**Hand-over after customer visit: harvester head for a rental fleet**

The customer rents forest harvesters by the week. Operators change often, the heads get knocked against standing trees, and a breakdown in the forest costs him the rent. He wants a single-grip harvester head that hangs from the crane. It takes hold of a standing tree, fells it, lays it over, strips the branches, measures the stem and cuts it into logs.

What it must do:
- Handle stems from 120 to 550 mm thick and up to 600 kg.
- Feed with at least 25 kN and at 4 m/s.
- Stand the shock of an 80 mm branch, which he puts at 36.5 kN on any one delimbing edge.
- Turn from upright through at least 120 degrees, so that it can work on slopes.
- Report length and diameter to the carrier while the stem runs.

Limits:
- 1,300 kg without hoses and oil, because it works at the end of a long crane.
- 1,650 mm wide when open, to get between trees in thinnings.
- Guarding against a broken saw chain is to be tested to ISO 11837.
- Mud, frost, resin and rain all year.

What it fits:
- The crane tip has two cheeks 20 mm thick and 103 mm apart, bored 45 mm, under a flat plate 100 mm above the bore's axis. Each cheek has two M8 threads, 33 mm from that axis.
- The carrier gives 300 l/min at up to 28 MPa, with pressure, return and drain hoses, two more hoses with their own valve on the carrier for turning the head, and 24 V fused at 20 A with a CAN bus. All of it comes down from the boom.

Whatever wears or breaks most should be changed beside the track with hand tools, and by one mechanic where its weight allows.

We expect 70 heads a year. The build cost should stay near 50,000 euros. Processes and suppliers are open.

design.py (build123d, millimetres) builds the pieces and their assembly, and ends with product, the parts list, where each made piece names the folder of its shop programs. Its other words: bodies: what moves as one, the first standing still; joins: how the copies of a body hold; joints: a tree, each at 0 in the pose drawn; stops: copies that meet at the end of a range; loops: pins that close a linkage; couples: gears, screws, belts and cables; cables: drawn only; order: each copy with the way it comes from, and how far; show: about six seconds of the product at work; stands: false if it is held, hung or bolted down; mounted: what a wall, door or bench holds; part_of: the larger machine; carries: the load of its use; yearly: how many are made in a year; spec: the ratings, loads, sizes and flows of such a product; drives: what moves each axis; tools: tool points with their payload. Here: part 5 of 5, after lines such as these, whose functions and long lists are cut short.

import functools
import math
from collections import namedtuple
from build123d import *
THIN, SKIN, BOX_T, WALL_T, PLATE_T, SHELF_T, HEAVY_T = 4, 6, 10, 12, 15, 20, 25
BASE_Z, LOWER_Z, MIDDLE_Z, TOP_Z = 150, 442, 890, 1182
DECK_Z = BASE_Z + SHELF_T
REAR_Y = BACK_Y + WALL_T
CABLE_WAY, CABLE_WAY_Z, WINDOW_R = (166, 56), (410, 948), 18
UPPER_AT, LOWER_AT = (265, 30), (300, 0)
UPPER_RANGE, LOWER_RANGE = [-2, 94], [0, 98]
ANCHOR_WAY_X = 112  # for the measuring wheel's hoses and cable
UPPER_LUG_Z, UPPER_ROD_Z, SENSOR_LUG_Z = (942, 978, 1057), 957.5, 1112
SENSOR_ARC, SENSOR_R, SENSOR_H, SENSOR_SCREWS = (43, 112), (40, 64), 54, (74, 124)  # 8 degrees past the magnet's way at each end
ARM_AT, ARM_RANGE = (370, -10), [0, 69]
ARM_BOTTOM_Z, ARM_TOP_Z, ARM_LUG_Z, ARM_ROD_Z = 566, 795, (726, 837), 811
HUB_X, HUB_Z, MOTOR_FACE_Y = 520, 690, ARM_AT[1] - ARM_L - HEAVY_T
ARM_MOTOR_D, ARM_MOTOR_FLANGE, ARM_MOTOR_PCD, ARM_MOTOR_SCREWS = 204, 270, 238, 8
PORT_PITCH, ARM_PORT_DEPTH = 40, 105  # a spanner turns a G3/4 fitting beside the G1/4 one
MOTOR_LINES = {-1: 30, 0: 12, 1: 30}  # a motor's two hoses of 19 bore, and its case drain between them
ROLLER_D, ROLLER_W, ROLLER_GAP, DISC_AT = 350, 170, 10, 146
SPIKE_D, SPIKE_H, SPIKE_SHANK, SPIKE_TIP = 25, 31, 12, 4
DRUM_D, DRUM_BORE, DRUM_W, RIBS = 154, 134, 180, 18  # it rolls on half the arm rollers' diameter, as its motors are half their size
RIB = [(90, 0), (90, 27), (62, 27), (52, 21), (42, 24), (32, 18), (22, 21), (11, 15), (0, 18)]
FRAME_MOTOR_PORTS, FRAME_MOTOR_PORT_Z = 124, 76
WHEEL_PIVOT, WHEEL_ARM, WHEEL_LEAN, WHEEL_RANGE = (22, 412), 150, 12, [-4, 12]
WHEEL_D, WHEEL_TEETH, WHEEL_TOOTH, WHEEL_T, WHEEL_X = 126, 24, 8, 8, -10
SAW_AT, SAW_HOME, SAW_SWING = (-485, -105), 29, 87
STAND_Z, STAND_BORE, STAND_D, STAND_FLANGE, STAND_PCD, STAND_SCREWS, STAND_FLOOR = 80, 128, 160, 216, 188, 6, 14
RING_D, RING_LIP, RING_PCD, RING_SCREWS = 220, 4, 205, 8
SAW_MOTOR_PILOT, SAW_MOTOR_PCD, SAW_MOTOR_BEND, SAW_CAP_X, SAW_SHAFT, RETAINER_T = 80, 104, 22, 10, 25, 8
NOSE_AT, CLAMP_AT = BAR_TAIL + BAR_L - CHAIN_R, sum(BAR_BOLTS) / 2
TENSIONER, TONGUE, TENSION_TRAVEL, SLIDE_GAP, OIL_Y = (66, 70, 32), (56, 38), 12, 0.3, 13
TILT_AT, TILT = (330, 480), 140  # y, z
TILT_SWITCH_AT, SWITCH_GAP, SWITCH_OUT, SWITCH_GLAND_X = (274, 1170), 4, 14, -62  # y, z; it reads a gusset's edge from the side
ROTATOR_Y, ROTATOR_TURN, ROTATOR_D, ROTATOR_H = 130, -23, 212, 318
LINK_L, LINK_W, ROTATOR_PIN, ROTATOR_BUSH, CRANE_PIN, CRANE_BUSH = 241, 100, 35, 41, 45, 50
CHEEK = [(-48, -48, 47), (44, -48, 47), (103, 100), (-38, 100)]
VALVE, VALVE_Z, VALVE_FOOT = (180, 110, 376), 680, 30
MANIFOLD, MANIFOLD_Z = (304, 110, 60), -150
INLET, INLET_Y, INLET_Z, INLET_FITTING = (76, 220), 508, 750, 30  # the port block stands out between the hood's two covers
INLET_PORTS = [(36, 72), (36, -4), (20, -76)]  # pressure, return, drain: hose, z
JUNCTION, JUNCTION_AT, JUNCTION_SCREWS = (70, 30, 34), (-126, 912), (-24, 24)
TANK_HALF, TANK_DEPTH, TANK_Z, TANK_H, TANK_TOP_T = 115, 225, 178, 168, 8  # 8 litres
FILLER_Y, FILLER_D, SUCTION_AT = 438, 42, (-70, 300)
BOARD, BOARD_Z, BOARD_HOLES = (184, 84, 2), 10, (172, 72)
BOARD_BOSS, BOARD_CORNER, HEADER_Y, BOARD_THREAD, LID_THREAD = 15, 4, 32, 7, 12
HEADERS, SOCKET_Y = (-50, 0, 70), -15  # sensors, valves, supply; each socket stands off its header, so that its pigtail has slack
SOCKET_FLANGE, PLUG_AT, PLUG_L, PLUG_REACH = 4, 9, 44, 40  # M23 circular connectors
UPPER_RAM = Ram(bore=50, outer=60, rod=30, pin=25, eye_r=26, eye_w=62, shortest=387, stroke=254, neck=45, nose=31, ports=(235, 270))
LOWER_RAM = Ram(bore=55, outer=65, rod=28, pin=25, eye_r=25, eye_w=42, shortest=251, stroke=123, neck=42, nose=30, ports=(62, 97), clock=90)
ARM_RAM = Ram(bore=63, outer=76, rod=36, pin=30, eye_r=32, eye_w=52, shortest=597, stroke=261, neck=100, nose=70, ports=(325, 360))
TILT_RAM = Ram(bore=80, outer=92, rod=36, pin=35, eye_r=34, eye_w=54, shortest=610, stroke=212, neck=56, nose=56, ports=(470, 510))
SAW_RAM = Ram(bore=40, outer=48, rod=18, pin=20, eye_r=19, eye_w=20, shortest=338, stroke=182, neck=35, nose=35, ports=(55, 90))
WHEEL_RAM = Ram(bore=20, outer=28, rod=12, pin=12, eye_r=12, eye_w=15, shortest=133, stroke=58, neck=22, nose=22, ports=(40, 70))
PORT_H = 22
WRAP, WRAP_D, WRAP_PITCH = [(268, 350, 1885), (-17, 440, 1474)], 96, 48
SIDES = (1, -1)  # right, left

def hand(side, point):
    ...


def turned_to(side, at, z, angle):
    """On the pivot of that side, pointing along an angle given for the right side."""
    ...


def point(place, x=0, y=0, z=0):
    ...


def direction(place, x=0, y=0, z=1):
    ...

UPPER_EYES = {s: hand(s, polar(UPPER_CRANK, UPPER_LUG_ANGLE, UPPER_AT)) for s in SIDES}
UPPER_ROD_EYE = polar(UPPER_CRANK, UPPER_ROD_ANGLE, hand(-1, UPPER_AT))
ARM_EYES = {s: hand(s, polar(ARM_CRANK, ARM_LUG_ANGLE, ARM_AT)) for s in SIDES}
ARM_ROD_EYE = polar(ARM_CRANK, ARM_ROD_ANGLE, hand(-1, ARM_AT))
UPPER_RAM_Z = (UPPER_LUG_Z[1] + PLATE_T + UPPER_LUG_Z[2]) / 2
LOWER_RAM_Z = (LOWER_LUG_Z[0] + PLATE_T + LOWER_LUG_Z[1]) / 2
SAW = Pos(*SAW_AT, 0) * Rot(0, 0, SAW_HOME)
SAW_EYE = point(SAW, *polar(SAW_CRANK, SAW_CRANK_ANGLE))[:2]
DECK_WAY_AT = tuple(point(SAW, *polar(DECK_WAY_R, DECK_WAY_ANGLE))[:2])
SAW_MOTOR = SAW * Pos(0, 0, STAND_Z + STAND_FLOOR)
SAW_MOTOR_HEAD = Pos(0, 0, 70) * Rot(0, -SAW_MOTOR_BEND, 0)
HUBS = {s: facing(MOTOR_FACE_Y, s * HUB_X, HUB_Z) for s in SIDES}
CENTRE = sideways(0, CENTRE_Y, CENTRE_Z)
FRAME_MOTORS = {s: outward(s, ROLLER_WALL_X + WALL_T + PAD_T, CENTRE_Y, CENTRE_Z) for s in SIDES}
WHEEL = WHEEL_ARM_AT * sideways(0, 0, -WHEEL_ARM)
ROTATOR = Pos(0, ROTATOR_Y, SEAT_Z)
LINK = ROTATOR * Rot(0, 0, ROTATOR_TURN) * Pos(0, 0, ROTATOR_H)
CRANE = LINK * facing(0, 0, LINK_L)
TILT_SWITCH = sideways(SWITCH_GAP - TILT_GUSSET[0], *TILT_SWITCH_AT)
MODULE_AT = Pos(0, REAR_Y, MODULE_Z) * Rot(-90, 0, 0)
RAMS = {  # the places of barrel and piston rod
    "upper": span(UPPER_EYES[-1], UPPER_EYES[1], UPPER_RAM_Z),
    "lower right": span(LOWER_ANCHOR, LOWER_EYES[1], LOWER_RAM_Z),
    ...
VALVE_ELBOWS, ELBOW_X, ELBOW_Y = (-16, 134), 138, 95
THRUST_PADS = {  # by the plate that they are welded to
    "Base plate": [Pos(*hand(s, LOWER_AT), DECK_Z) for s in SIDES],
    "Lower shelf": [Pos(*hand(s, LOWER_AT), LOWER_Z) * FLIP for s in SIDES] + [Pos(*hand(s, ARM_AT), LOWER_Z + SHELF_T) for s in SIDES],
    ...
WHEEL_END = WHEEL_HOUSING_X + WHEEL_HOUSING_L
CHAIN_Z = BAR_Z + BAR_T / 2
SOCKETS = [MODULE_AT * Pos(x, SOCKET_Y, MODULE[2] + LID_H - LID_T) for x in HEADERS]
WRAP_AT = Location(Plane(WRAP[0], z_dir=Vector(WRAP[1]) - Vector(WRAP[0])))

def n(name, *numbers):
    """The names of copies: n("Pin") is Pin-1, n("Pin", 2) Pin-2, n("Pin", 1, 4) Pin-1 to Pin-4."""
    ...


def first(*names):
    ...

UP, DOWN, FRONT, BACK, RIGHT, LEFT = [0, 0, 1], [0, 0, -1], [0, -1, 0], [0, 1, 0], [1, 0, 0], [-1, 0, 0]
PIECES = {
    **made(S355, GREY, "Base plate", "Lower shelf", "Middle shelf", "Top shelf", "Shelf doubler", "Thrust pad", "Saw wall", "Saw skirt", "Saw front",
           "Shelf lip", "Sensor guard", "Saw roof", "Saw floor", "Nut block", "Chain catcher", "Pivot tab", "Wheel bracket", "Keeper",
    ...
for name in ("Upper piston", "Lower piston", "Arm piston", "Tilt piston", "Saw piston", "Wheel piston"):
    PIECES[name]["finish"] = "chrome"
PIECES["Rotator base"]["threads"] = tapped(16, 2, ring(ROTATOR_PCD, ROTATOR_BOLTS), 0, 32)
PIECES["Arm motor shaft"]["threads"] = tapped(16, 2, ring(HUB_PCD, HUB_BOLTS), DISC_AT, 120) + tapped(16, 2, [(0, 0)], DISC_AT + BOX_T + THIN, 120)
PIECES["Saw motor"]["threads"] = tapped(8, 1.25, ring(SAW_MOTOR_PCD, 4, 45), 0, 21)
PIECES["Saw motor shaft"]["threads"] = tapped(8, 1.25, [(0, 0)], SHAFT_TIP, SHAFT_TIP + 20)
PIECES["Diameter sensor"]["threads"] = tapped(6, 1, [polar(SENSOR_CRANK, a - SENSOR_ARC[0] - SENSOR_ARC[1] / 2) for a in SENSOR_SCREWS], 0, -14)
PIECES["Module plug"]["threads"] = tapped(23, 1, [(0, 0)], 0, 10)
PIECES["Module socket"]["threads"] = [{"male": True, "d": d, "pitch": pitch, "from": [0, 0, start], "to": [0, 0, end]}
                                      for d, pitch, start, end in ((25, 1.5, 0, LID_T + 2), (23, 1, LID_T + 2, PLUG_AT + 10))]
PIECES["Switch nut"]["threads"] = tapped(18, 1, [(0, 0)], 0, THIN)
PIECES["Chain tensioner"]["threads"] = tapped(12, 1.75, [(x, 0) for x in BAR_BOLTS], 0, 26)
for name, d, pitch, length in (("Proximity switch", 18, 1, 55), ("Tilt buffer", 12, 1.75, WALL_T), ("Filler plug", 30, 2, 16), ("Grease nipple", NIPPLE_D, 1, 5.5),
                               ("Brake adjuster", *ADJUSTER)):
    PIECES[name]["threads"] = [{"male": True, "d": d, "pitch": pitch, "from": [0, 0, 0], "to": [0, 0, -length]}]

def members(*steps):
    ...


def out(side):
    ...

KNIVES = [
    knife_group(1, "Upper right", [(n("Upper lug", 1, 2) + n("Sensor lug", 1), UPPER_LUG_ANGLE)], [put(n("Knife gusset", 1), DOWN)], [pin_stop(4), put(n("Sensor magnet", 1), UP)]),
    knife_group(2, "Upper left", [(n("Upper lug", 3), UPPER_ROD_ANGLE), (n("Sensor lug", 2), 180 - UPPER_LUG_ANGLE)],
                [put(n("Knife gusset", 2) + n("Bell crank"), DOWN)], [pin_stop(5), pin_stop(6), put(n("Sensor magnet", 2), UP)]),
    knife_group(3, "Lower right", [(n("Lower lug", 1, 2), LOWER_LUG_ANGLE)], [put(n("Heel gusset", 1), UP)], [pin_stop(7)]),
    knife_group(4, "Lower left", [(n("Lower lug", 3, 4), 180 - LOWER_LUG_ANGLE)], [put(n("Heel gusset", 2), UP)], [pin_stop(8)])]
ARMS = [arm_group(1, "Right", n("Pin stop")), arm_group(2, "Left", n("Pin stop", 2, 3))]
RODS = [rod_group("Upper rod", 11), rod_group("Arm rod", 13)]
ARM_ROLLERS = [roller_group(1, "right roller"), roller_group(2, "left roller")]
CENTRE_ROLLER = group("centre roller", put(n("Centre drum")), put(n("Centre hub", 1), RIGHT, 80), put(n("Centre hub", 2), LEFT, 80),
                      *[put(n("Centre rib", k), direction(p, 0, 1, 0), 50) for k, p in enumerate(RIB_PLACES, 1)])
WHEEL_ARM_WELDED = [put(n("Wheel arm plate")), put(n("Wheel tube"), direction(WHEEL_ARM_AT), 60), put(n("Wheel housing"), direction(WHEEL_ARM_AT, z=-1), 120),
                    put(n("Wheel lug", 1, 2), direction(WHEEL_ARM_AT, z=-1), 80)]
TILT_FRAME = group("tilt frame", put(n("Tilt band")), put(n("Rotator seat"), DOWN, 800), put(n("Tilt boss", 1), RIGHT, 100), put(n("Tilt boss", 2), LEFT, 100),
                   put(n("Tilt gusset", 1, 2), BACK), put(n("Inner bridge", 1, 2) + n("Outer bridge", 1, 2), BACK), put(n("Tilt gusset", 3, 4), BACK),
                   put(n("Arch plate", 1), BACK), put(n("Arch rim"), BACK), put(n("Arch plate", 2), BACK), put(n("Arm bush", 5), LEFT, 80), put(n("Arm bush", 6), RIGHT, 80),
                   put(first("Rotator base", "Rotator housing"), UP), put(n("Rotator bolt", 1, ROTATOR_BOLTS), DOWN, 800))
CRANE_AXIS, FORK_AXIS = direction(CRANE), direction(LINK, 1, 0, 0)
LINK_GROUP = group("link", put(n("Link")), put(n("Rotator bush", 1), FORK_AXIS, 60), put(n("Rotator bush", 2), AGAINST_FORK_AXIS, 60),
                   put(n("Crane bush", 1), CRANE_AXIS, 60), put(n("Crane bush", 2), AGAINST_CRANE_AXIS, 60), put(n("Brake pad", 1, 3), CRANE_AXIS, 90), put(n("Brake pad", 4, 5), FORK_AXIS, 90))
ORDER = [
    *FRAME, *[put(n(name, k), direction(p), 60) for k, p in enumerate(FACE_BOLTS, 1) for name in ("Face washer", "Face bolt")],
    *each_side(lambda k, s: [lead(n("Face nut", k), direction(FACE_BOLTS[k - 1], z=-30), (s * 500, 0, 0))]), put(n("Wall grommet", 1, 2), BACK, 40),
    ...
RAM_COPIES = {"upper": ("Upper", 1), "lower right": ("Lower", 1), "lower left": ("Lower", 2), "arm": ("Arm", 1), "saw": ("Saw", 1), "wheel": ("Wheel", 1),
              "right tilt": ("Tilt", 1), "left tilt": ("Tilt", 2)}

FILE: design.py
BODIES = {
    "crane": first("Crane plate", "Crane pin", "Crane disc", "Brake cap", "Lock washer", "Brake bolt", "Hose wrap") + n("Crane cheek", 1, 2) + n("Link screw", 1, 2) + n("Grease nipple", 10),
    "link": members(LINK_GROUP) + n("Brake pad", 6, 10) + n("Brake spring", 1, 5) + n("Brake adjuster", 1, 5),
    "rotator": first("Rotator housing", "Rotator pin", "Rotator disc") + n("Keeper", 9) + n("Keeper lock washer", 9) + n("Keeper bolt", 9) + n("Grease nipple", 9),
    "tilt frame": [c for c in members(TILT_FRAME) if c != "Rotator housing-1"] + n("Tilt anchor pin", 1, 2) + n("Anchor screw", 1, 4),
    "upper right knife": members(KNIVES[0]) + n("Knife double pin") + n("Knife circlip", 6),
    "upper left knife": members(KNIVES[1]) + first("Upper eye pin", "Knife rod pin") + n("Knife circlip", 5) + n("Knife circlip", 7),
    "lower right knife": members(KNIVES[2]) + first("Knife eye pin", "Knife circlip"),
    "lower left knife": members(KNIVES[3]) + n("Knife eye pin", 2) + n("Knife circlip", 2),
    "right arm": members(ARMS[0]) + first("Arm motor", "Arm double pin") + n("Arm motor screw", 1, 8) + n("Arm circlip", 2),
    "left arm": members(ARMS[1]) + first("Arm eye pin", "Arm rod pin", "Arm circlip") + n("Arm motor", 2) + n("Arm motor screw", 9, 16) + n("Arm circlip", 3),
    **{roller["group"]: members(roller) + n("Hub bolt", 6 * k - 5, 6 * k) + [f"{name}-{k}" for name in ("Arm motor shaft", "Hub ring", "Hub cap", "Hub lock washer", "Hub screw")]
       for k, roller in enumerate(ARM_ROLLERS, 1)},
    "centre roller": members(CENTRE_ROLLER) + n("Frame motor shaft", 1, 2),
    "measuring arm": members(*WHEEL_ARM_WELDED) + n("Wheel bearing outer", 1, 2) + first("Wheel seal", "Length encoder") + n("Encoder screw", 1, 3) + n("Wheel eye pin", 2) + n("Wheel circlip", 2),
    "measuring wheel": first("Measuring wheel", "Wheel shaft", "Wheel cap", "Bearing spacer", "Pole ring", "Shaft lock washer", "Shaft bolt") + n("Wheel bearing inner", 1, 2) + n("Wheel screw", 1, 3),
    # tensioner, clamps and bar slide along the holder as the chain wears, and the chain runs round the bar
    "saw": first("Bar holder", "Swing ring", "Swing bearing outer", "Chain tensioner", "Saw bar", "Saw chain") + n("Ring screw", 1, RING_SCREWS) + n("Bar clamp", 1, 2)
    + n("Bar bolt", 1, 2) + n("Saw stud", 2) + n("Saw circlip", 2),
    "sprocket": first("Saw motor shaft", "Saw sprocket") + n("Shaft washer") + n("Shaft lock washer", 2) + n("Shaft bolt", 2),
    "nose": n("Nose sprocket"), **{rod["group"]: members(rod) for rod in RODS},
    **{f"{ram} {part}": n(f"{name} {part}", k) for ram, (name, k) in RAM_COPIES.items() for part in ("cylinder", "piston")},
}
BODIES["frame"] = [c for c in members(*ORDER) if not any(c in body for body in BODIES.values())]


# ---- Joins: MAG welds, pressed bushes, pins and bearings. Screws are class 10.9, and go in with threadlocker.
def joined(kind, copy, *others):
    return [[copy, other, kind] for names in others for other in names]


def pairs(kind, these, those):
    return [[a, b, kind] for a, b in zip(these, those)]


JOINS = [
    *joined("weld", "Base plate-1", first("Back wall", "Face plate", "Saw stud", "Saw skirt", "Saw wall", "Saw front"), n("Lower wall", 1, 2), n("Wheel bracket", 1, 2)),
    *joined("weld", "Back wall-1", first("Lower shelf", "Middle shelf", "Top shelf"), n("Tank wall", 1, 2), n("Lower wall", 1, 2), n("Roller wall", 1, 2), n("Upper wall", 1, 2),
            n("Tilt ear", 1, 2), n("Outer ear", 1, 2), n("Crank ear", 1, 2), n("Hood tab", 1, 4), n("Switch tab")),
    *pairs("weld", n("Inner tie", 1, 2) * 2 + n("Outer tie", 1, 2) * 2, n("Crank ear", 1, 2) + n("Tilt ear", 1, 2) * 2 + n("Outer ear", 1, 2)),
    *joined("weld", "Face plate-1", first("Lower shelf", "Middle shelf", "Top shelf"), n("Lower wall", 1, 2), n("Roller wall", 1, 2)),
    *joined("weld", "Lower shelf-1", n("Lower wall", 1, 2), n("Roller wall", 1, 2), n("Pivot tab", 1, 2), n("Shelf lip", 1, 2)), *pairs("weld", n("Lower wall", 1, 2), n("Pivot tab", 1, 2)),
    *joined("weld", "Middle shelf-1", n("Roller wall", 1, 2), n("Upper wall", 1, 2), n("Shelf doubler", 1, 2)),
    *joined("weld", "Top shelf-1", n("Upper wall", 1, 2), n("Sensor guard", 1, 2)),
    *[join for k in (1, 2) for join in (
        *joined("weld", f"Ear rib-{k}", first("Base plate", "Back wall", "Lower shelf")), *joined("weld", f"Ear gusset-{k}", first("Back wall", "Lower shelf")),
        *joined("weld", f"Anchor plate-{k}", n("Back wall"), n("Lower wall", 1, 2)))],
    *pairs("weld", n("Thrust pad", 1, 14), [f"{plate}-{k + 1 if plate in ('Shelf doubler', 'Tilt ear') else 1}" for plate, pads in THRUST_PADS.items() for k in range(len(pads))]),
    *pairs("weld", n("Motor pad", 1, 2), n("Roller wall", 1, 2)),
    # the tank's seams run all round, and are leak-tested
    *joined("weld", "Tank bottom-1", n("Tank wall", 1, 2), n("Back wall")), *joined("weld", "Tank top-1", n("Tank wall", 1, 2), first("Back wall", "Filler neck")),
    ["Tank wall-1", "Tank wall-2", "weld"], ["Saw front-1", "Wear pad-1", "weld"],
    *joined("weld", "Saw skirt-1", n("Saw wall"), n("Nut block", 1, 3)), *joined("weld", "Saw wall-1", n("Nut block", 4, 8)),
    *joined("weld", "Saw floor-1", n("Chain catcher"), n("Floor runner", 1, 2)), ["Bar holder-1", "Saw stud-2", "weld"],
    *joined("weld", "Knife sleeve-1", first("Upper right web", "Upper right blade", "Knife gusset", "Sensor lug"), n("Upper lug", 1, 2)),
    *joined("weld", "Knife sleeve-2", first("Upper left web", "Upper left blade", "Bell crank"), n("Knife gusset", 2), n("Upper lug", 3), n("Sensor lug", 2)),
    *joined("weld", "Knife sleeve-3", first("Lower right web", "Lower right blade", "Heel gusset"), n("Lower lug", 1, 2)),
    *joined("weld", "Knife sleeve-4", first("Lower left web", "Lower left blade"), n("Heel gusset", 2), n("Lower lug", 3, 4)),
    *[[f"{knife} web-1", f"{knife} blade-1", "weld"] for knife in ("Upper right", "Upper left", "Lower right", "Lower left")],
    *pairs("weld", first("Upper right web", "Upper left web", "Lower right web", "Lower left web"), n("Knife gusset", 1, 2) + n("Heel gusset", 1, 2)),
    *joined("press", "Upper rod-1", n("Upper rod bush", 1, 2)), *joined("press", "Arm rod-1", n("Arm rod bush", 1, 2)),
    *[join for k, top in enumerate(first("Right arm top", "Left arm top"), 1) for join in (
        *joined("weld", f"Arm sleeve-{k}", [top], n("Arm bottom", k), n("Arm web", k), n("Arm lug", 2 * k - 1, 2 * k)),
        *joined("weld", f"Motor plate-{k}", [top], n("Arm bottom", k), n("Arm web", k), n("Roller guard", k)),
        *joined("weld", f"Arm cover-{k}", [top], n("Arm bottom", k)), *joined("press", f"Arm sleeve-{k}", n("Arm bush", 2 * k - 1, 2 * k)),
        *joined("weld", f"Roller shell-{k}", members(ARM_ROLLERS[k - 1])[1:]))],
    *joined("weld", "Centre drum-1", members(CENTRE_ROLLER)[1:]),
    *joined("weld", "Wheel arm plate-1", first("Wheel tube", "Wheel housing")), *joined("weld", "Wheel housing-1", n("Wheel lug", 1, 2)),
    *joined("weld", "Tilt band-1", n("Rotator seat"), n("Tilt boss", 1, 2), n("Tilt gusset", 1, 4), n("Arch plate", 1, 2)), *joined("weld", "Arch rim-1", n("Arch plate", 1, 2)),
    *[[f"{bridge}-{k}", f"Tilt gusset-{g}", "weld"] for bridge in ("Inner bridge", "Outer bridge") for k in (1, 2) for g in (k, k + 2)],
    *joined("weld", "Crane plate-1", n("Crane cheek", 1, 2)), *joined("weld", "Hood side-1", n("Nut block", 9, 12)), *joined("weld", "Hood side-2", n("Nut block", 13, 16)),
    *[[f"Knife sleeve-{(k + 1) // 2}", f"Knife bush-{k}", "press"] for k in range(1, 9)], *pairs("press", n("Tilt boss", 1, 2), n("Arm bush", 5, 6)),
    *joined("press", "Link-1", n("Rotator bush", 1, 2), n("Crane bush", 1, 2)), *pairs("press", n("Pivot block", 1, 2), n("Wheel trunnion", 1, 2)),
    *joined("press", "Top shelf-1", n("Knife dowel", 1, 2)),
    *pairs("weld", n("Pin stop", 1, 8), ["Arm lug-2", "Arm lug-4", "Left arm top-1", "Upper lug-2", "Bell crank-1", "Knife gusset-2", "Lower lug-1", "Lower lug-3"]),
    *joined("weld", "Anchor plate-1", n("Pin stop", 9, 10)),
    *pairs("press", n("Tilt eye pin", 1, 2), n("Crank ear", 1, 2)),
    *pairs("glue", n("Sensor lug", 1, 2), n("Sensor magnet", 1, 2)),
    *joined("press", "Wheel housing-1", n("Wheel bearing outer", 1, 2), n("Wheel seal")), *joined("press", "Wheel shaft-1", n("Wheel bearing inner", 1, 2)),
    ["Saw stand-1", "Swing bearing inner-1", "press"], ["Swing ring-1", "Swing bearing outer-1", "press"],
    *pairs("snap", n("Knife circlip", 1, 7), n("Knife eye pin", 1, 4) + first("Upper eye pin", "Knife double pin", "Knife rod pin")),
    *pairs("snap", n("Saw circlip", 1, 2), n("Saw stud", 1, 2)), *pairs("snap", n("Wheel circlip", 1, 2), n("Wheel eye pin", 1, 2)),
    *pairs("snap", n("Arm circlip", 1, 3), first("Arm eye pin", "Arm double pin", "Arm rod pin")), *pairs("snap", n("Tilt circlip", 1, 2), n("Tilt eye pin", 1, 2)),
]


# ---- Joints. The cylinders' ends of stroke are the stops, and the ranges lie just inside them.
def hinge(name, on, moves, at, axis, limits=None, **more):
    return {"name": name, "type": "hinge", "on": on, "moves": moves, "at": list(at), "axis": axis, **({"range": limits} if limits else {}), **more}


RAM_ENDS = {"upper": (UPPER_RAM, "upper left knife", "upper right knife"),
            "lower right": (LOWER_RAM, "frame", "lower right knife"), "lower left": (LOWER_RAM, "frame", "lower left knife"),
            "arm": (ARM_RAM, "left arm", "right arm"), "saw": (SAW_RAM, "frame", "saw"), "wheel": (WHEEL_RAM, "frame", "measuring arm"),
            "right tilt": (TILT_RAM, "tilt frame", "frame"), "left tilt": (TILT_RAM, "tilt frame", "frame")}
JOINTS = [
    hinge("crane swing", "crane", "link", point(CRANE), CRANE_AXIS, [-30, 30], holds_by="load"),  # the head hangs plumb; the brakes only damp its swing
    hinge("link swing", "link", "rotator", point(LINK), FORK_AXIS, [-25, 25], holds_by="load"),
    hinge("rotate", "rotator", "tilt frame", point(ROTATOR), UP, [-150, 150]),  # the hoses limit it
    hinge("tilt", "tilt frame", "frame", (0, *TILT_AT), RIGHT, [0, TILT]),
    hinge("upper knives", "frame", "upper right knife", (*UPPER_AT, UPPER_RAM_Z), DOWN, UPPER_RANGE),
    hinge("upper left knife", "frame", "upper left knife", (*hand(-1, UPPER_AT), UPPER_RAM_Z), UP),
    hinge("upper rod", "upper left knife", "upper rod", (*UPPER_ROD_EYE, UPPER_ROD_Z), UP),
    hinge("lower right knife", "frame", "lower right knife", (*LOWER_AT, LOWER_RAM_Z), DOWN, LOWER_RANGE),
    hinge("lower left knife", "frame", "lower left knife", (*hand(-1, LOWER_AT), LOWER_RAM_Z), UP, LOWER_RANGE),
    hinge("roller arms", "frame", "right arm", (*ARM_AT, HUB_Z), DOWN, ARM_RANGE),
    hinge("left arm", "frame", "left arm", (*hand(-1, ARM_AT), HUB_Z), UP),
    hinge("arm rod", "left arm", "arm rod", (*ARM_ROD_EYE, ARM_ROD_Z), UP),
    hinge("right roller", "right arm", "right roller", point(HUBS[1]), FRONT),
    hinge("left roller", "left arm", "left roller", point(HUBS[-1]), BACK),
    hinge("centre roller", "frame", "centre roller", point(CENTRE), RIGHT),
    hinge("measuring arm", "frame", "measuring arm", (0, *WHEEL_PIVOT), LEFT, WHEEL_RANGE),
    hinge("measuring wheel", "measuring arm", "measuring wheel", point(WHEEL), RIGHT),
    hinge("saw swing", "frame", "saw", point(SAW, z=STAND_Z), DOWN, [0, SAW_SWING]),
    hinge("saw sprocket", "frame", "sprocket", point(SAW, z=CHAIN_Z), DOWN),
    hinge("nose sprocket", "saw", "nose", point(SAW, NOSE_AT, 0, CHAIN_Z), DOWN),
]
LOOPS = [{"between": ["upper rod", "upper right knife"], "at": [*UPPER_EYES[1], UPPER_ROD_Z], "axis": UP},
         {"between": ["arm rod", "right arm"], "at": [*ARM_EYES[1], ARM_ROD_Z], "axis": UP}]
for name, (ram, anchor, driven) in RAM_ENDS.items():
    barrel, rod = RAMS[name]
    drawn_out = (rod.position - barrel.position).length - ram.shortest
    JOINTS += [hinge(name + " cylinder", anchor, name + " cylinder", point(barrel), direction(barrel)),
               {"name": name + " piston", "type": "slide", "on": name + " cylinder", "moves": name + " piston", "at": point(barrel),
                "axis": direction(barrel, 1, 0, 0), "range": [-drawn_out, ram.stroke - drawn_out]}]
    LOOPS.append({"between": [name + " piston", driven], "at": point(rod), "axis": direction(rod)})


def drive(joint, by, rated, peak, speed, brake=True):
    """Torques in N m at the usual and at the highest pressure; a cylinder's at its shortest lever."""
    return {"joint": joint, "by": by, "rated": rated, "peak": peak, "speed": speed, "brake": brake}  # the brake is oil that a closed spool traps


DRIVES = [
    drive("rotate", first("Rotator housing", "Rotator base"), 1800, 2200, 120),
    drive("tilt", first("Tilt cylinder", "Tilt piston"), 6600, 9200, 90),  # two cylinders give this, and one is named
    drive("upper knives", first("Upper cylinder", "Upper piston"), 1800, 2500, 120),
    drive("lower right knife", first("Lower cylinder", "Lower piston"), 2380, 3330, 120),
    drive("lower left knife", n("Lower cylinder", 2) + n("Lower piston", 2), 2380, 3330, 120),
    drive("roller arms", first("Arm cylinder", "Arm piston"), 5600, 7900, 90),
    drive("right roller", first("Arm motor", "Arm motor shaft"), 2000, 2800, 1430),
    drive("left roller", n("Arm motor", 2) + n("Arm motor shaft", 2), 2000, 2800, 1430),
    drive("centre roller", first("Frame motor", "Frame motor shaft"), 800, 2800, 2860),  # two motors give this, and one is named
    drive("measuring arm", first("Wheel cylinder", "Wheel piston"), 180, 600, 60),  # reduced to 3 MPa, 10 at most
    drive("saw swing", first("Saw cylinder", "Saw piston"), 320, 1070, 90),  # reduced to 3 MPa, 10 at most
    drive("saw sprocket", first("Saw motor", "Saw motor shaft"), 52, 84, 49000, brake=False),
]


# ---- Hoses and cables
def cable(d, *points, finish="black rubber"):
    """Each point is (body, place, direction), or (place, direction) on the frame."""
    return {"d": d, "finish": finish, "through": [[p[0] if len(p) > 2 else "frame", list(p[-2]), list(Vector(*p[-1]).normalized())] for p in points]}


def ram_port(name, k):
    barrel, ram = RAMS[name][0], RAM_ENDS[name][0]
    ports = barrel * Rot(ram.clock, 0, 0)
    return name + " cylinder", point(ports, ram.ports[k], ram.outer / 2 + PORT_H), direction(ports, 0, 1, 0)


WRAP_WAY = direction(WRAP_AT)
BUNDLE = [  # it loops down behind the arch on a radius of three times its size, and swings in through the arch as the head tilts
    ("crane", point(WRAP_AT, z=-140), WRAP_WAY), ("crane", WRAP[0], WRAP_WAY), ("crane", WRAP[1], WRAP_WAY), ("crane", (-112, 489, 1374), (-0.64, 0.44, -0.52)),
    ("tilt frame", (-253, 621, 1301), (-0.56, 0.8, -0.21)), ("tilt frame", (-345, 885, 1218), (-0.03, 0.86, -0.51)), ("tilt frame", (-297, 1033, 1064), (0.42, 0.38, -0.77)),
    ("tilt frame", (-183, 1051, 903), (0.61, -0.21, -0.68)), ("tilt frame", (-62, 950, 790), (0.52, -0.76, -0.37)), ("frame", (0, 750, INLET_Z), FRONT)]


def in_bundle(across, up):
    """The way of one line that lies so far off the bundle's middle."""
    frames = [(body, Plane(at, x_dir=Vector(*way).cross(Vector(*UP)), z_dir=way), way) for body, at, way in BUNDLE]
    return [(body, frame.from_local_coords((across, -up, 0)), way) for body, frame, way in frames]


VALVE_FRONT, VALVE_BACK = REAR_Y + VALVE_FOOT, REAR_Y + VALVE_FOOT + VALVE[1]
VALVE_LOW, VALVE_TOP, MANIFOLD_LOW = VALVE_Z - VALVE[2] / 2, VALVE_Z + VALVE[2] / 2, VALVE_Z + MANIFOLD_Z - MANIFOLD[2] / 2
JUNCTION_Y, JUNCTION_LOW, JUNCTION_TOP = REAR_Y + 18, JUNCTION_AT[1] - JUNCTION[1] / 2, JUNCTION_AT[1] + JUNCTION[1] / 2


def elbow(side, which, k):
    return (side * ELBOW_X, REAR_Y + ELBOW_Y, VALVE_Z + VALVE_ELBOWS[which] + k * PORT_PITCH), BACK


def saw_motor_port(k):
    return point(SAW_MOTOR * SAW_MOTOR_HEAD, SAW_CAP_X - 26 * k, 40, 73 if k else 25), direction(SAW_MOTOR, 0, 1, 0)


def into_module(k):
    """Up into plug k of the module."""
    return point(SOCKETS[k], 0, PLUG_REACH, PLUG_AT + PLUG_L - 14), UP


def to_junction(k):
    """Up the left of the valve block to socket k of the sensor junction."""
    return [((-96 - 7 * k, JUNCTION_Y, 520), UP), ((-96 - 7 * k, JUNCTION_Y, JUNCTION_LOW), UP)]


# Supply rails
#   oil: the carrier's pump, 28 MPa and 300 l/min, by the pressure, return and drain hoses of the bundle to the valve block.
#   24 V, fused at 20 A in the carrier: by the bundle's four-core cable (24 V, ground, CAN high and low) to J1 of the module's board,
#     and through F2 (10 A) to the solenoids and F1 (1 A) to the converter and the proximity switches.
#     The cab's stop button cuts this rail: all spools centre, the cylinders lock, and the motors stop on their shock valves.
#   5 V, 0.5 A: the board's converter, for controller, CAN transceiver, length encoder and diameter sensors.
# Drives: feed, saw motor, saw swing, tilt, arms, both knife pairs and wheel have a section each of the valve block; the lower knives' cylinders share theirs.
#   Its solenoids (24 V, 0.8 A) are fed by relay K1, and switched by Q1 to Q16 through J2 and the valve harness.
#   Cylinders have two hoses each, and motors a case drain too. The rotator has two hoses from the boom, and its valve on the carrier.
#   On each side the arm motor (20 MPa) and the frame motor (8 MPa) run in series on 150 l/min: 29 kN of feed, and 4.7 m/s at all three rollers.
# Sensors: length encoder, two diameter sensors, saw home and tilt switches; one cable each to the junction, and its trunk to J3.
CABLES = [
    *[cable(d, *in_bundle(*at), ((0, INLET_Y + INLET_FITTING, INLET_Z + z), FRONT)) for (d, z), at in zip(INLET_PORTS, ((-14, 18), (20, -2), (-10, -26)))],
    cable(WRAP_D - 8, *BUNDLE[1:], finish="#e6b712 plastic"),
    cable(9, *in_bundle(-30, -10), ((32, 560, 860), (0, -1, 0.4)), ((26, 490, 871), FRONT), ((36, 410, 900), (0.2, -0.7, 0.7)), into_module(2)),
    *[cable(14, ("crane", point(LINK, x, 70, LINK_L + CHEEK[-1][1] + PLATE_T), UP), ("crane", point(LINK, x, 130, LINK_L + 180), direction(LINK, 0, 1, 0)),
            ("link", point(LINK, x - 40, 200, LINK_L + 60), DOWN), ("link", point(LINK, x - 30, 185, 0), DOWN), ("rotator", point(LINK, x, 80, 222 - ROTATOR_H), direction(LINK, 0, -1, 0)))
      for x in (-22, 22)],
    *[cable(d, (arm, point(HUBS[s], s * k * PORT_PITCH, ARM_MOTOR_D / 2 - 16, -ARM_PORT_DEPTH), UP), (arm, (s * (HUB_X + k * PORT_PITCH), -12, 868), BACK),
            ((s * (HUB_X - 10 + k * PORT_PITCH), 110, 760), (-0.3 * s, 0.5, -0.8)), ((s * 400, 188 + 24 * k, 690), out(-s)), ((s * 260, 188 + 13 * k, 790 + 28 * k), (-s, 0.1, 0.45)),
            ((s * 165, 250, VALVE_Z + VALVE_ELBOWS[1] + k * PORT_PITCH), (-0.55 * s, 1, 0)), elbow(s, 1, k), finish="#d9960f plastic" if s == k == -1 else "black rubber")
      for s, arm in ((1, "right arm"), (-1, "left arm")) for k, d in MOTOR_LINES.items()],
    *[cable(d, (point(FRAME_MOTORS[s], s * 42, FRAME_MOTOR_PORT_Z, FRAME_MOTOR_PORTS + k * PORT_PITCH), BACK), elbow(s, 0, k)) for s in SIDES for k, d in MOTOR_LINES.items()],
    *[cable(12, ram_port("upper", k), ((35 * k, 205, 985), (-0.4, 0.6, -0.7)), ((20 + 35 * k, 255, 945), (0.3, 1, -0.3)), ((30 + 35 * k, 325, VALVE_TOP), DOWN)) for k in (0, 1)],
    *[cable(12, ram_port(name, k), ((s * (30 + 32 * k), 241, CABLE_WAY_Z[0] + 8), (-0.3 * s, 1, 0)), ((s * (18 + 36 * k), 336, VALVE_LOW), UP))
      for s, name in ((1, "lower right"), (-1, "lower left")) for k in (0, 1)],
    *[cable(12, ram_port("arm", k), ((35 * k - 45, VALVE_FRONT, 770), BACK)) for k in (0, 1)],
    *[cable(6, ram_port("wheel", k), ((ANCHOR_WAY_X - 8 + 10 * k, 226, 295), UP), ((ANCHOR_WAY_X - 8 + 10 * k, 226, 378), UP), ((50 + 12 * k, 241, 398), (-0.5, 1, 0)),
            ((36 + 48 * k, 296, VALVE_LOW), UP)) for k in (0, 1)],
    *[cable(12, ram_port(name, k), (name + " cylinder", (s * 186, 462 - 20 * k, 650), (-0.1 * s, 0, -1)), ((s * 168, 440 - 12 * k, 545 - 25 * k), (-0.7 * s, -0.7, 0)),
            ((s * (100 + 32 * k), VALVE_BACK, 545 - 25 * k), FRONT)) for s, name in ((1, "right tilt"), (-1, "left tilt")) for k in (0, 1)],
    *[cable(10, ram_port("saw", k), ((-235 - 25 * k, 350 + 14 * k, 145), (0.6, 0.5, 0.5)), *[((-136 - 14 * k, 370, z), UP) for z in (300, 390)],
            ((-108 - 34 * k, 378, MANIFOLD_LOW), UP)) for k in (0, 1)],
    # the saw motor's two hoses lie one above the other between ear rib and saw wall, with the case drain beside them
    *[cable(MOTOR_LINES[k], saw_motor_port(k), ((-492 - 14 * k, 58 + 2 * k, 226 - 18 * k), (0.78, 0.62, -0.05)), ((-304, 178, 220 - 17 * k), (0.7, 0.7, 0)),
            ((-218, 280 + 4 * k, 221 - 17 * k), (0.76, 0.6 + 0.12 * k, 0.2)), ((-138, 320 + 24 * k, 345), UP), ((-134, 320 + 24 * k, MANIFOLD_LOW), UP)) for k in (-1, 1)],
    cable(MOTOR_LINES[0], saw_motor_port(0), ((-461, 91, 184), (0.8, 0.6, 0)), ((-325, 194, 190), (0.58, 0.81, 0)), ((-213, 306, 259), (0.83, 0.3, 0.48)),
          ((-126, 320, 345), UP), ((-102, 320, MANIFOLD_LOW), UP)),

    # chain oil works the tensioner, and goes on through it and the upper clamp to the bar; the bow above the deck takes up the slack of mid-swing
    cable(6, ("saw", point(SAW, CLAMP_AT, 0, STAND_Z + SLIDE_GAP + TENSIONER[2]), direction(SAW, -0.6, -0.3, 1)), ((*DECK_WAY_AT, BASE_Z - 3), UP), ((*DECK_WAY_AT, DECK_Z + 10), UP),
          ((-375, -70, 240), BACK), ((-375, 60, 182), (0.2, 1, 0)), ((-290, 185, 178), (1, 0.6, 0)), ((-222, 230, 178), (0.3, 1, 0)), ((-170, 350, 185), (0.4, 0.8, 0.4)),
          ((-122, 364, 300), UP), ((-122, 364, 370), UP), ((-72, 370, VALVE_LOW), UP)),
    cable(9, ((*SUCTION_AT, TANK_Z + 1), UP), ((*SUCTION_AT, VALVE_LOW), UP)),  # chain oil suction
    cable(9, ((HEADERS[1], 340, VALVE_TOP), UP), into_module(1)),  # valve harness
    cable(8, ((JUNCTION_AT[0] + JUNCTION[0] / 2, JUNCTION_Y + 4, JUNCTION_AT[1]), RIGHT), ((-55, 320, 925), (0.1, 1, 0.4)), into_module(0)),  # sensor trunk
    *[cable(5, (point(p, z=-SOCKET_FLANGE), FRONT), (point(MODULE_AT, x, HEADER_Y, BOARD_Z + 10), FRONT)) for x, p in zip(HEADERS, SOCKETS)],  # the sockets' pigtails
    cable(5, ("measuring arm", point(WHEEL, 26, 0, WHEEL_END + 18), direction(WHEEL, 1, 0, 0)), ((60, 160, 285), (-1, 0.4, 0)), ((-70, 215, 270), (-1, 0.3, 0)),
          ((-ANCHOR_WAY_X, 226, 305), UP), ((-ANCHOR_WAY_X, 226, 372), UP), ((-66, 241, 396), BACK), ((-94, JUNCTION_Y, 445), UP), *to_junction(0)),
    cable(5, ((*SAW_EYE, BASE_Z + 38), UP), ((-585, 30, 190), (0.6, 0.8, -0.2)), ((-340, 178, 180), (0.8, 0.6, 0)), ((-210, 275, 178), RIGHT), ((-128, 268, 300), UP),
          ((-128, 268, 380), UP), *to_junction(1)),
    *[cable(5, (point(turned_to(s, UPPER_AT, TOP_Z - 30, 135), SENSOR_R[1]), (-s, 1, 0)), ((s * 125, 104, 1125), (-s, 0, -0.4)),
            ((s * 66, 160, 1075), (-0.6 * s, 0.6, -0.4)), ((-52 + 6 * s, 212, 1000), DOWN), ((-56 + 6 * s, 241, 955), BACK), ((-100, 305 + 4 * s, 975), (-1, 0, 0.5)),
            ((-135 + 6 * s, JUNCTION_Y + 6, JUNCTION_TOP), DOWN)) for s in SIDES],
    cable(5, (point(TILT_SWITCH, z=55), RIGHT), ((SWITCH_GLAND_X, REAR_Y, TILT_SWITCH_AT[1]), FRONT), ((SWITCH_GLAND_X, 205, TILT_SWITCH_AT[1]), FRONT), ((-66, 180, 1130), DOWN),
          ((-66, 212, 1000), DOWN), ((-70, 241, 935), BACK), ((-115, 318, 965), (-1, 0, 0.7)), ((-152, JUNCTION_Y + 6, JUNCTION_TOP), DOWN)),
]

FEED = 1200


def fed(length):
    """The rollers' and the measuring wheel's angles after that length of stem."""
    return {joint: round(math.degrees(2 * length / d)) for joint, d in (
        ("right roller", ROLLER_D + SPIKE_H), ("left roller", ROLLER_D + SPIKE_H), ("centre roller", DRUM_D + 2 * RIB[-1][1]), ("measuring wheel", WHEEL_D))}


product = {
    "name": "Forestry harvester head",
    "yearly": 70,
    "part_of": "forest harvester",
    "stands": False,
    "mounted": ["Crane plate-1", "Hose wrap-1"],
    "pieces": PIECES,
    "bodies": BODIES,
    "joins": JOINS,
    "joints": JOINTS,
    "loops": LOOPS,
    "couples": [{"follows": "nose sprocket", "drive": "saw sprocket", "between": ["Nose sprocket-1", "Saw sprocket-1"], "belt": "Saw chain-1"}],
    "stops": [{"joint": "tilt", "at": 0, "between": ["Tilt buffer-1", "Tilt gusset-1"]}],
    "drives": DRIVES,
    "tools": [{"on": "Face plate-1", "at": [0, -150, HUB_Z], "payload_kg": 600}],
    "cables": CABLES,
    "order": ORDER,
    "carries": [{"on": ["Face plate-1"], "newtons": 6000}],
    "show": [
        {"move": {"rotate": -25}, "seconds": 0.6},
        {"move": {"upper knives": 62, "lower right knife": 68, "lower left knife": 68, "roller arms": 42, "measuring arm": -3}, "seconds": 0.8},
        {"move": {"saw swing": SAW_SWING, "saw sprocket": 2160}, "seconds": 1},
        {"move": {"saw swing": 0, "saw sprocket": 2880, "tilt": 90}, "seconds": 1.2},
        {"move": fed(FEED), "seconds": 1.2, "steady": True},
        {"move": {"upper knives": 0, "lower right knife": 0, "lower left knife": 0, "roller arms": 0, "measuring arm": 0}, "seconds": 0.7},
        {"move": {"tilt": 0, "rotate": 0}, "seconds": 1.1},
    ],
    "spec": {"grams": 1150000, "volts": 24, "size": [1484, None, None],  # open width as drawn
             "loads": [{"on": knife, "newtons": 36500, "way": DOWN} for knife in first("Top knife", "Upper left blade", "Lower right blade")]},  # an 80 mm branch
}
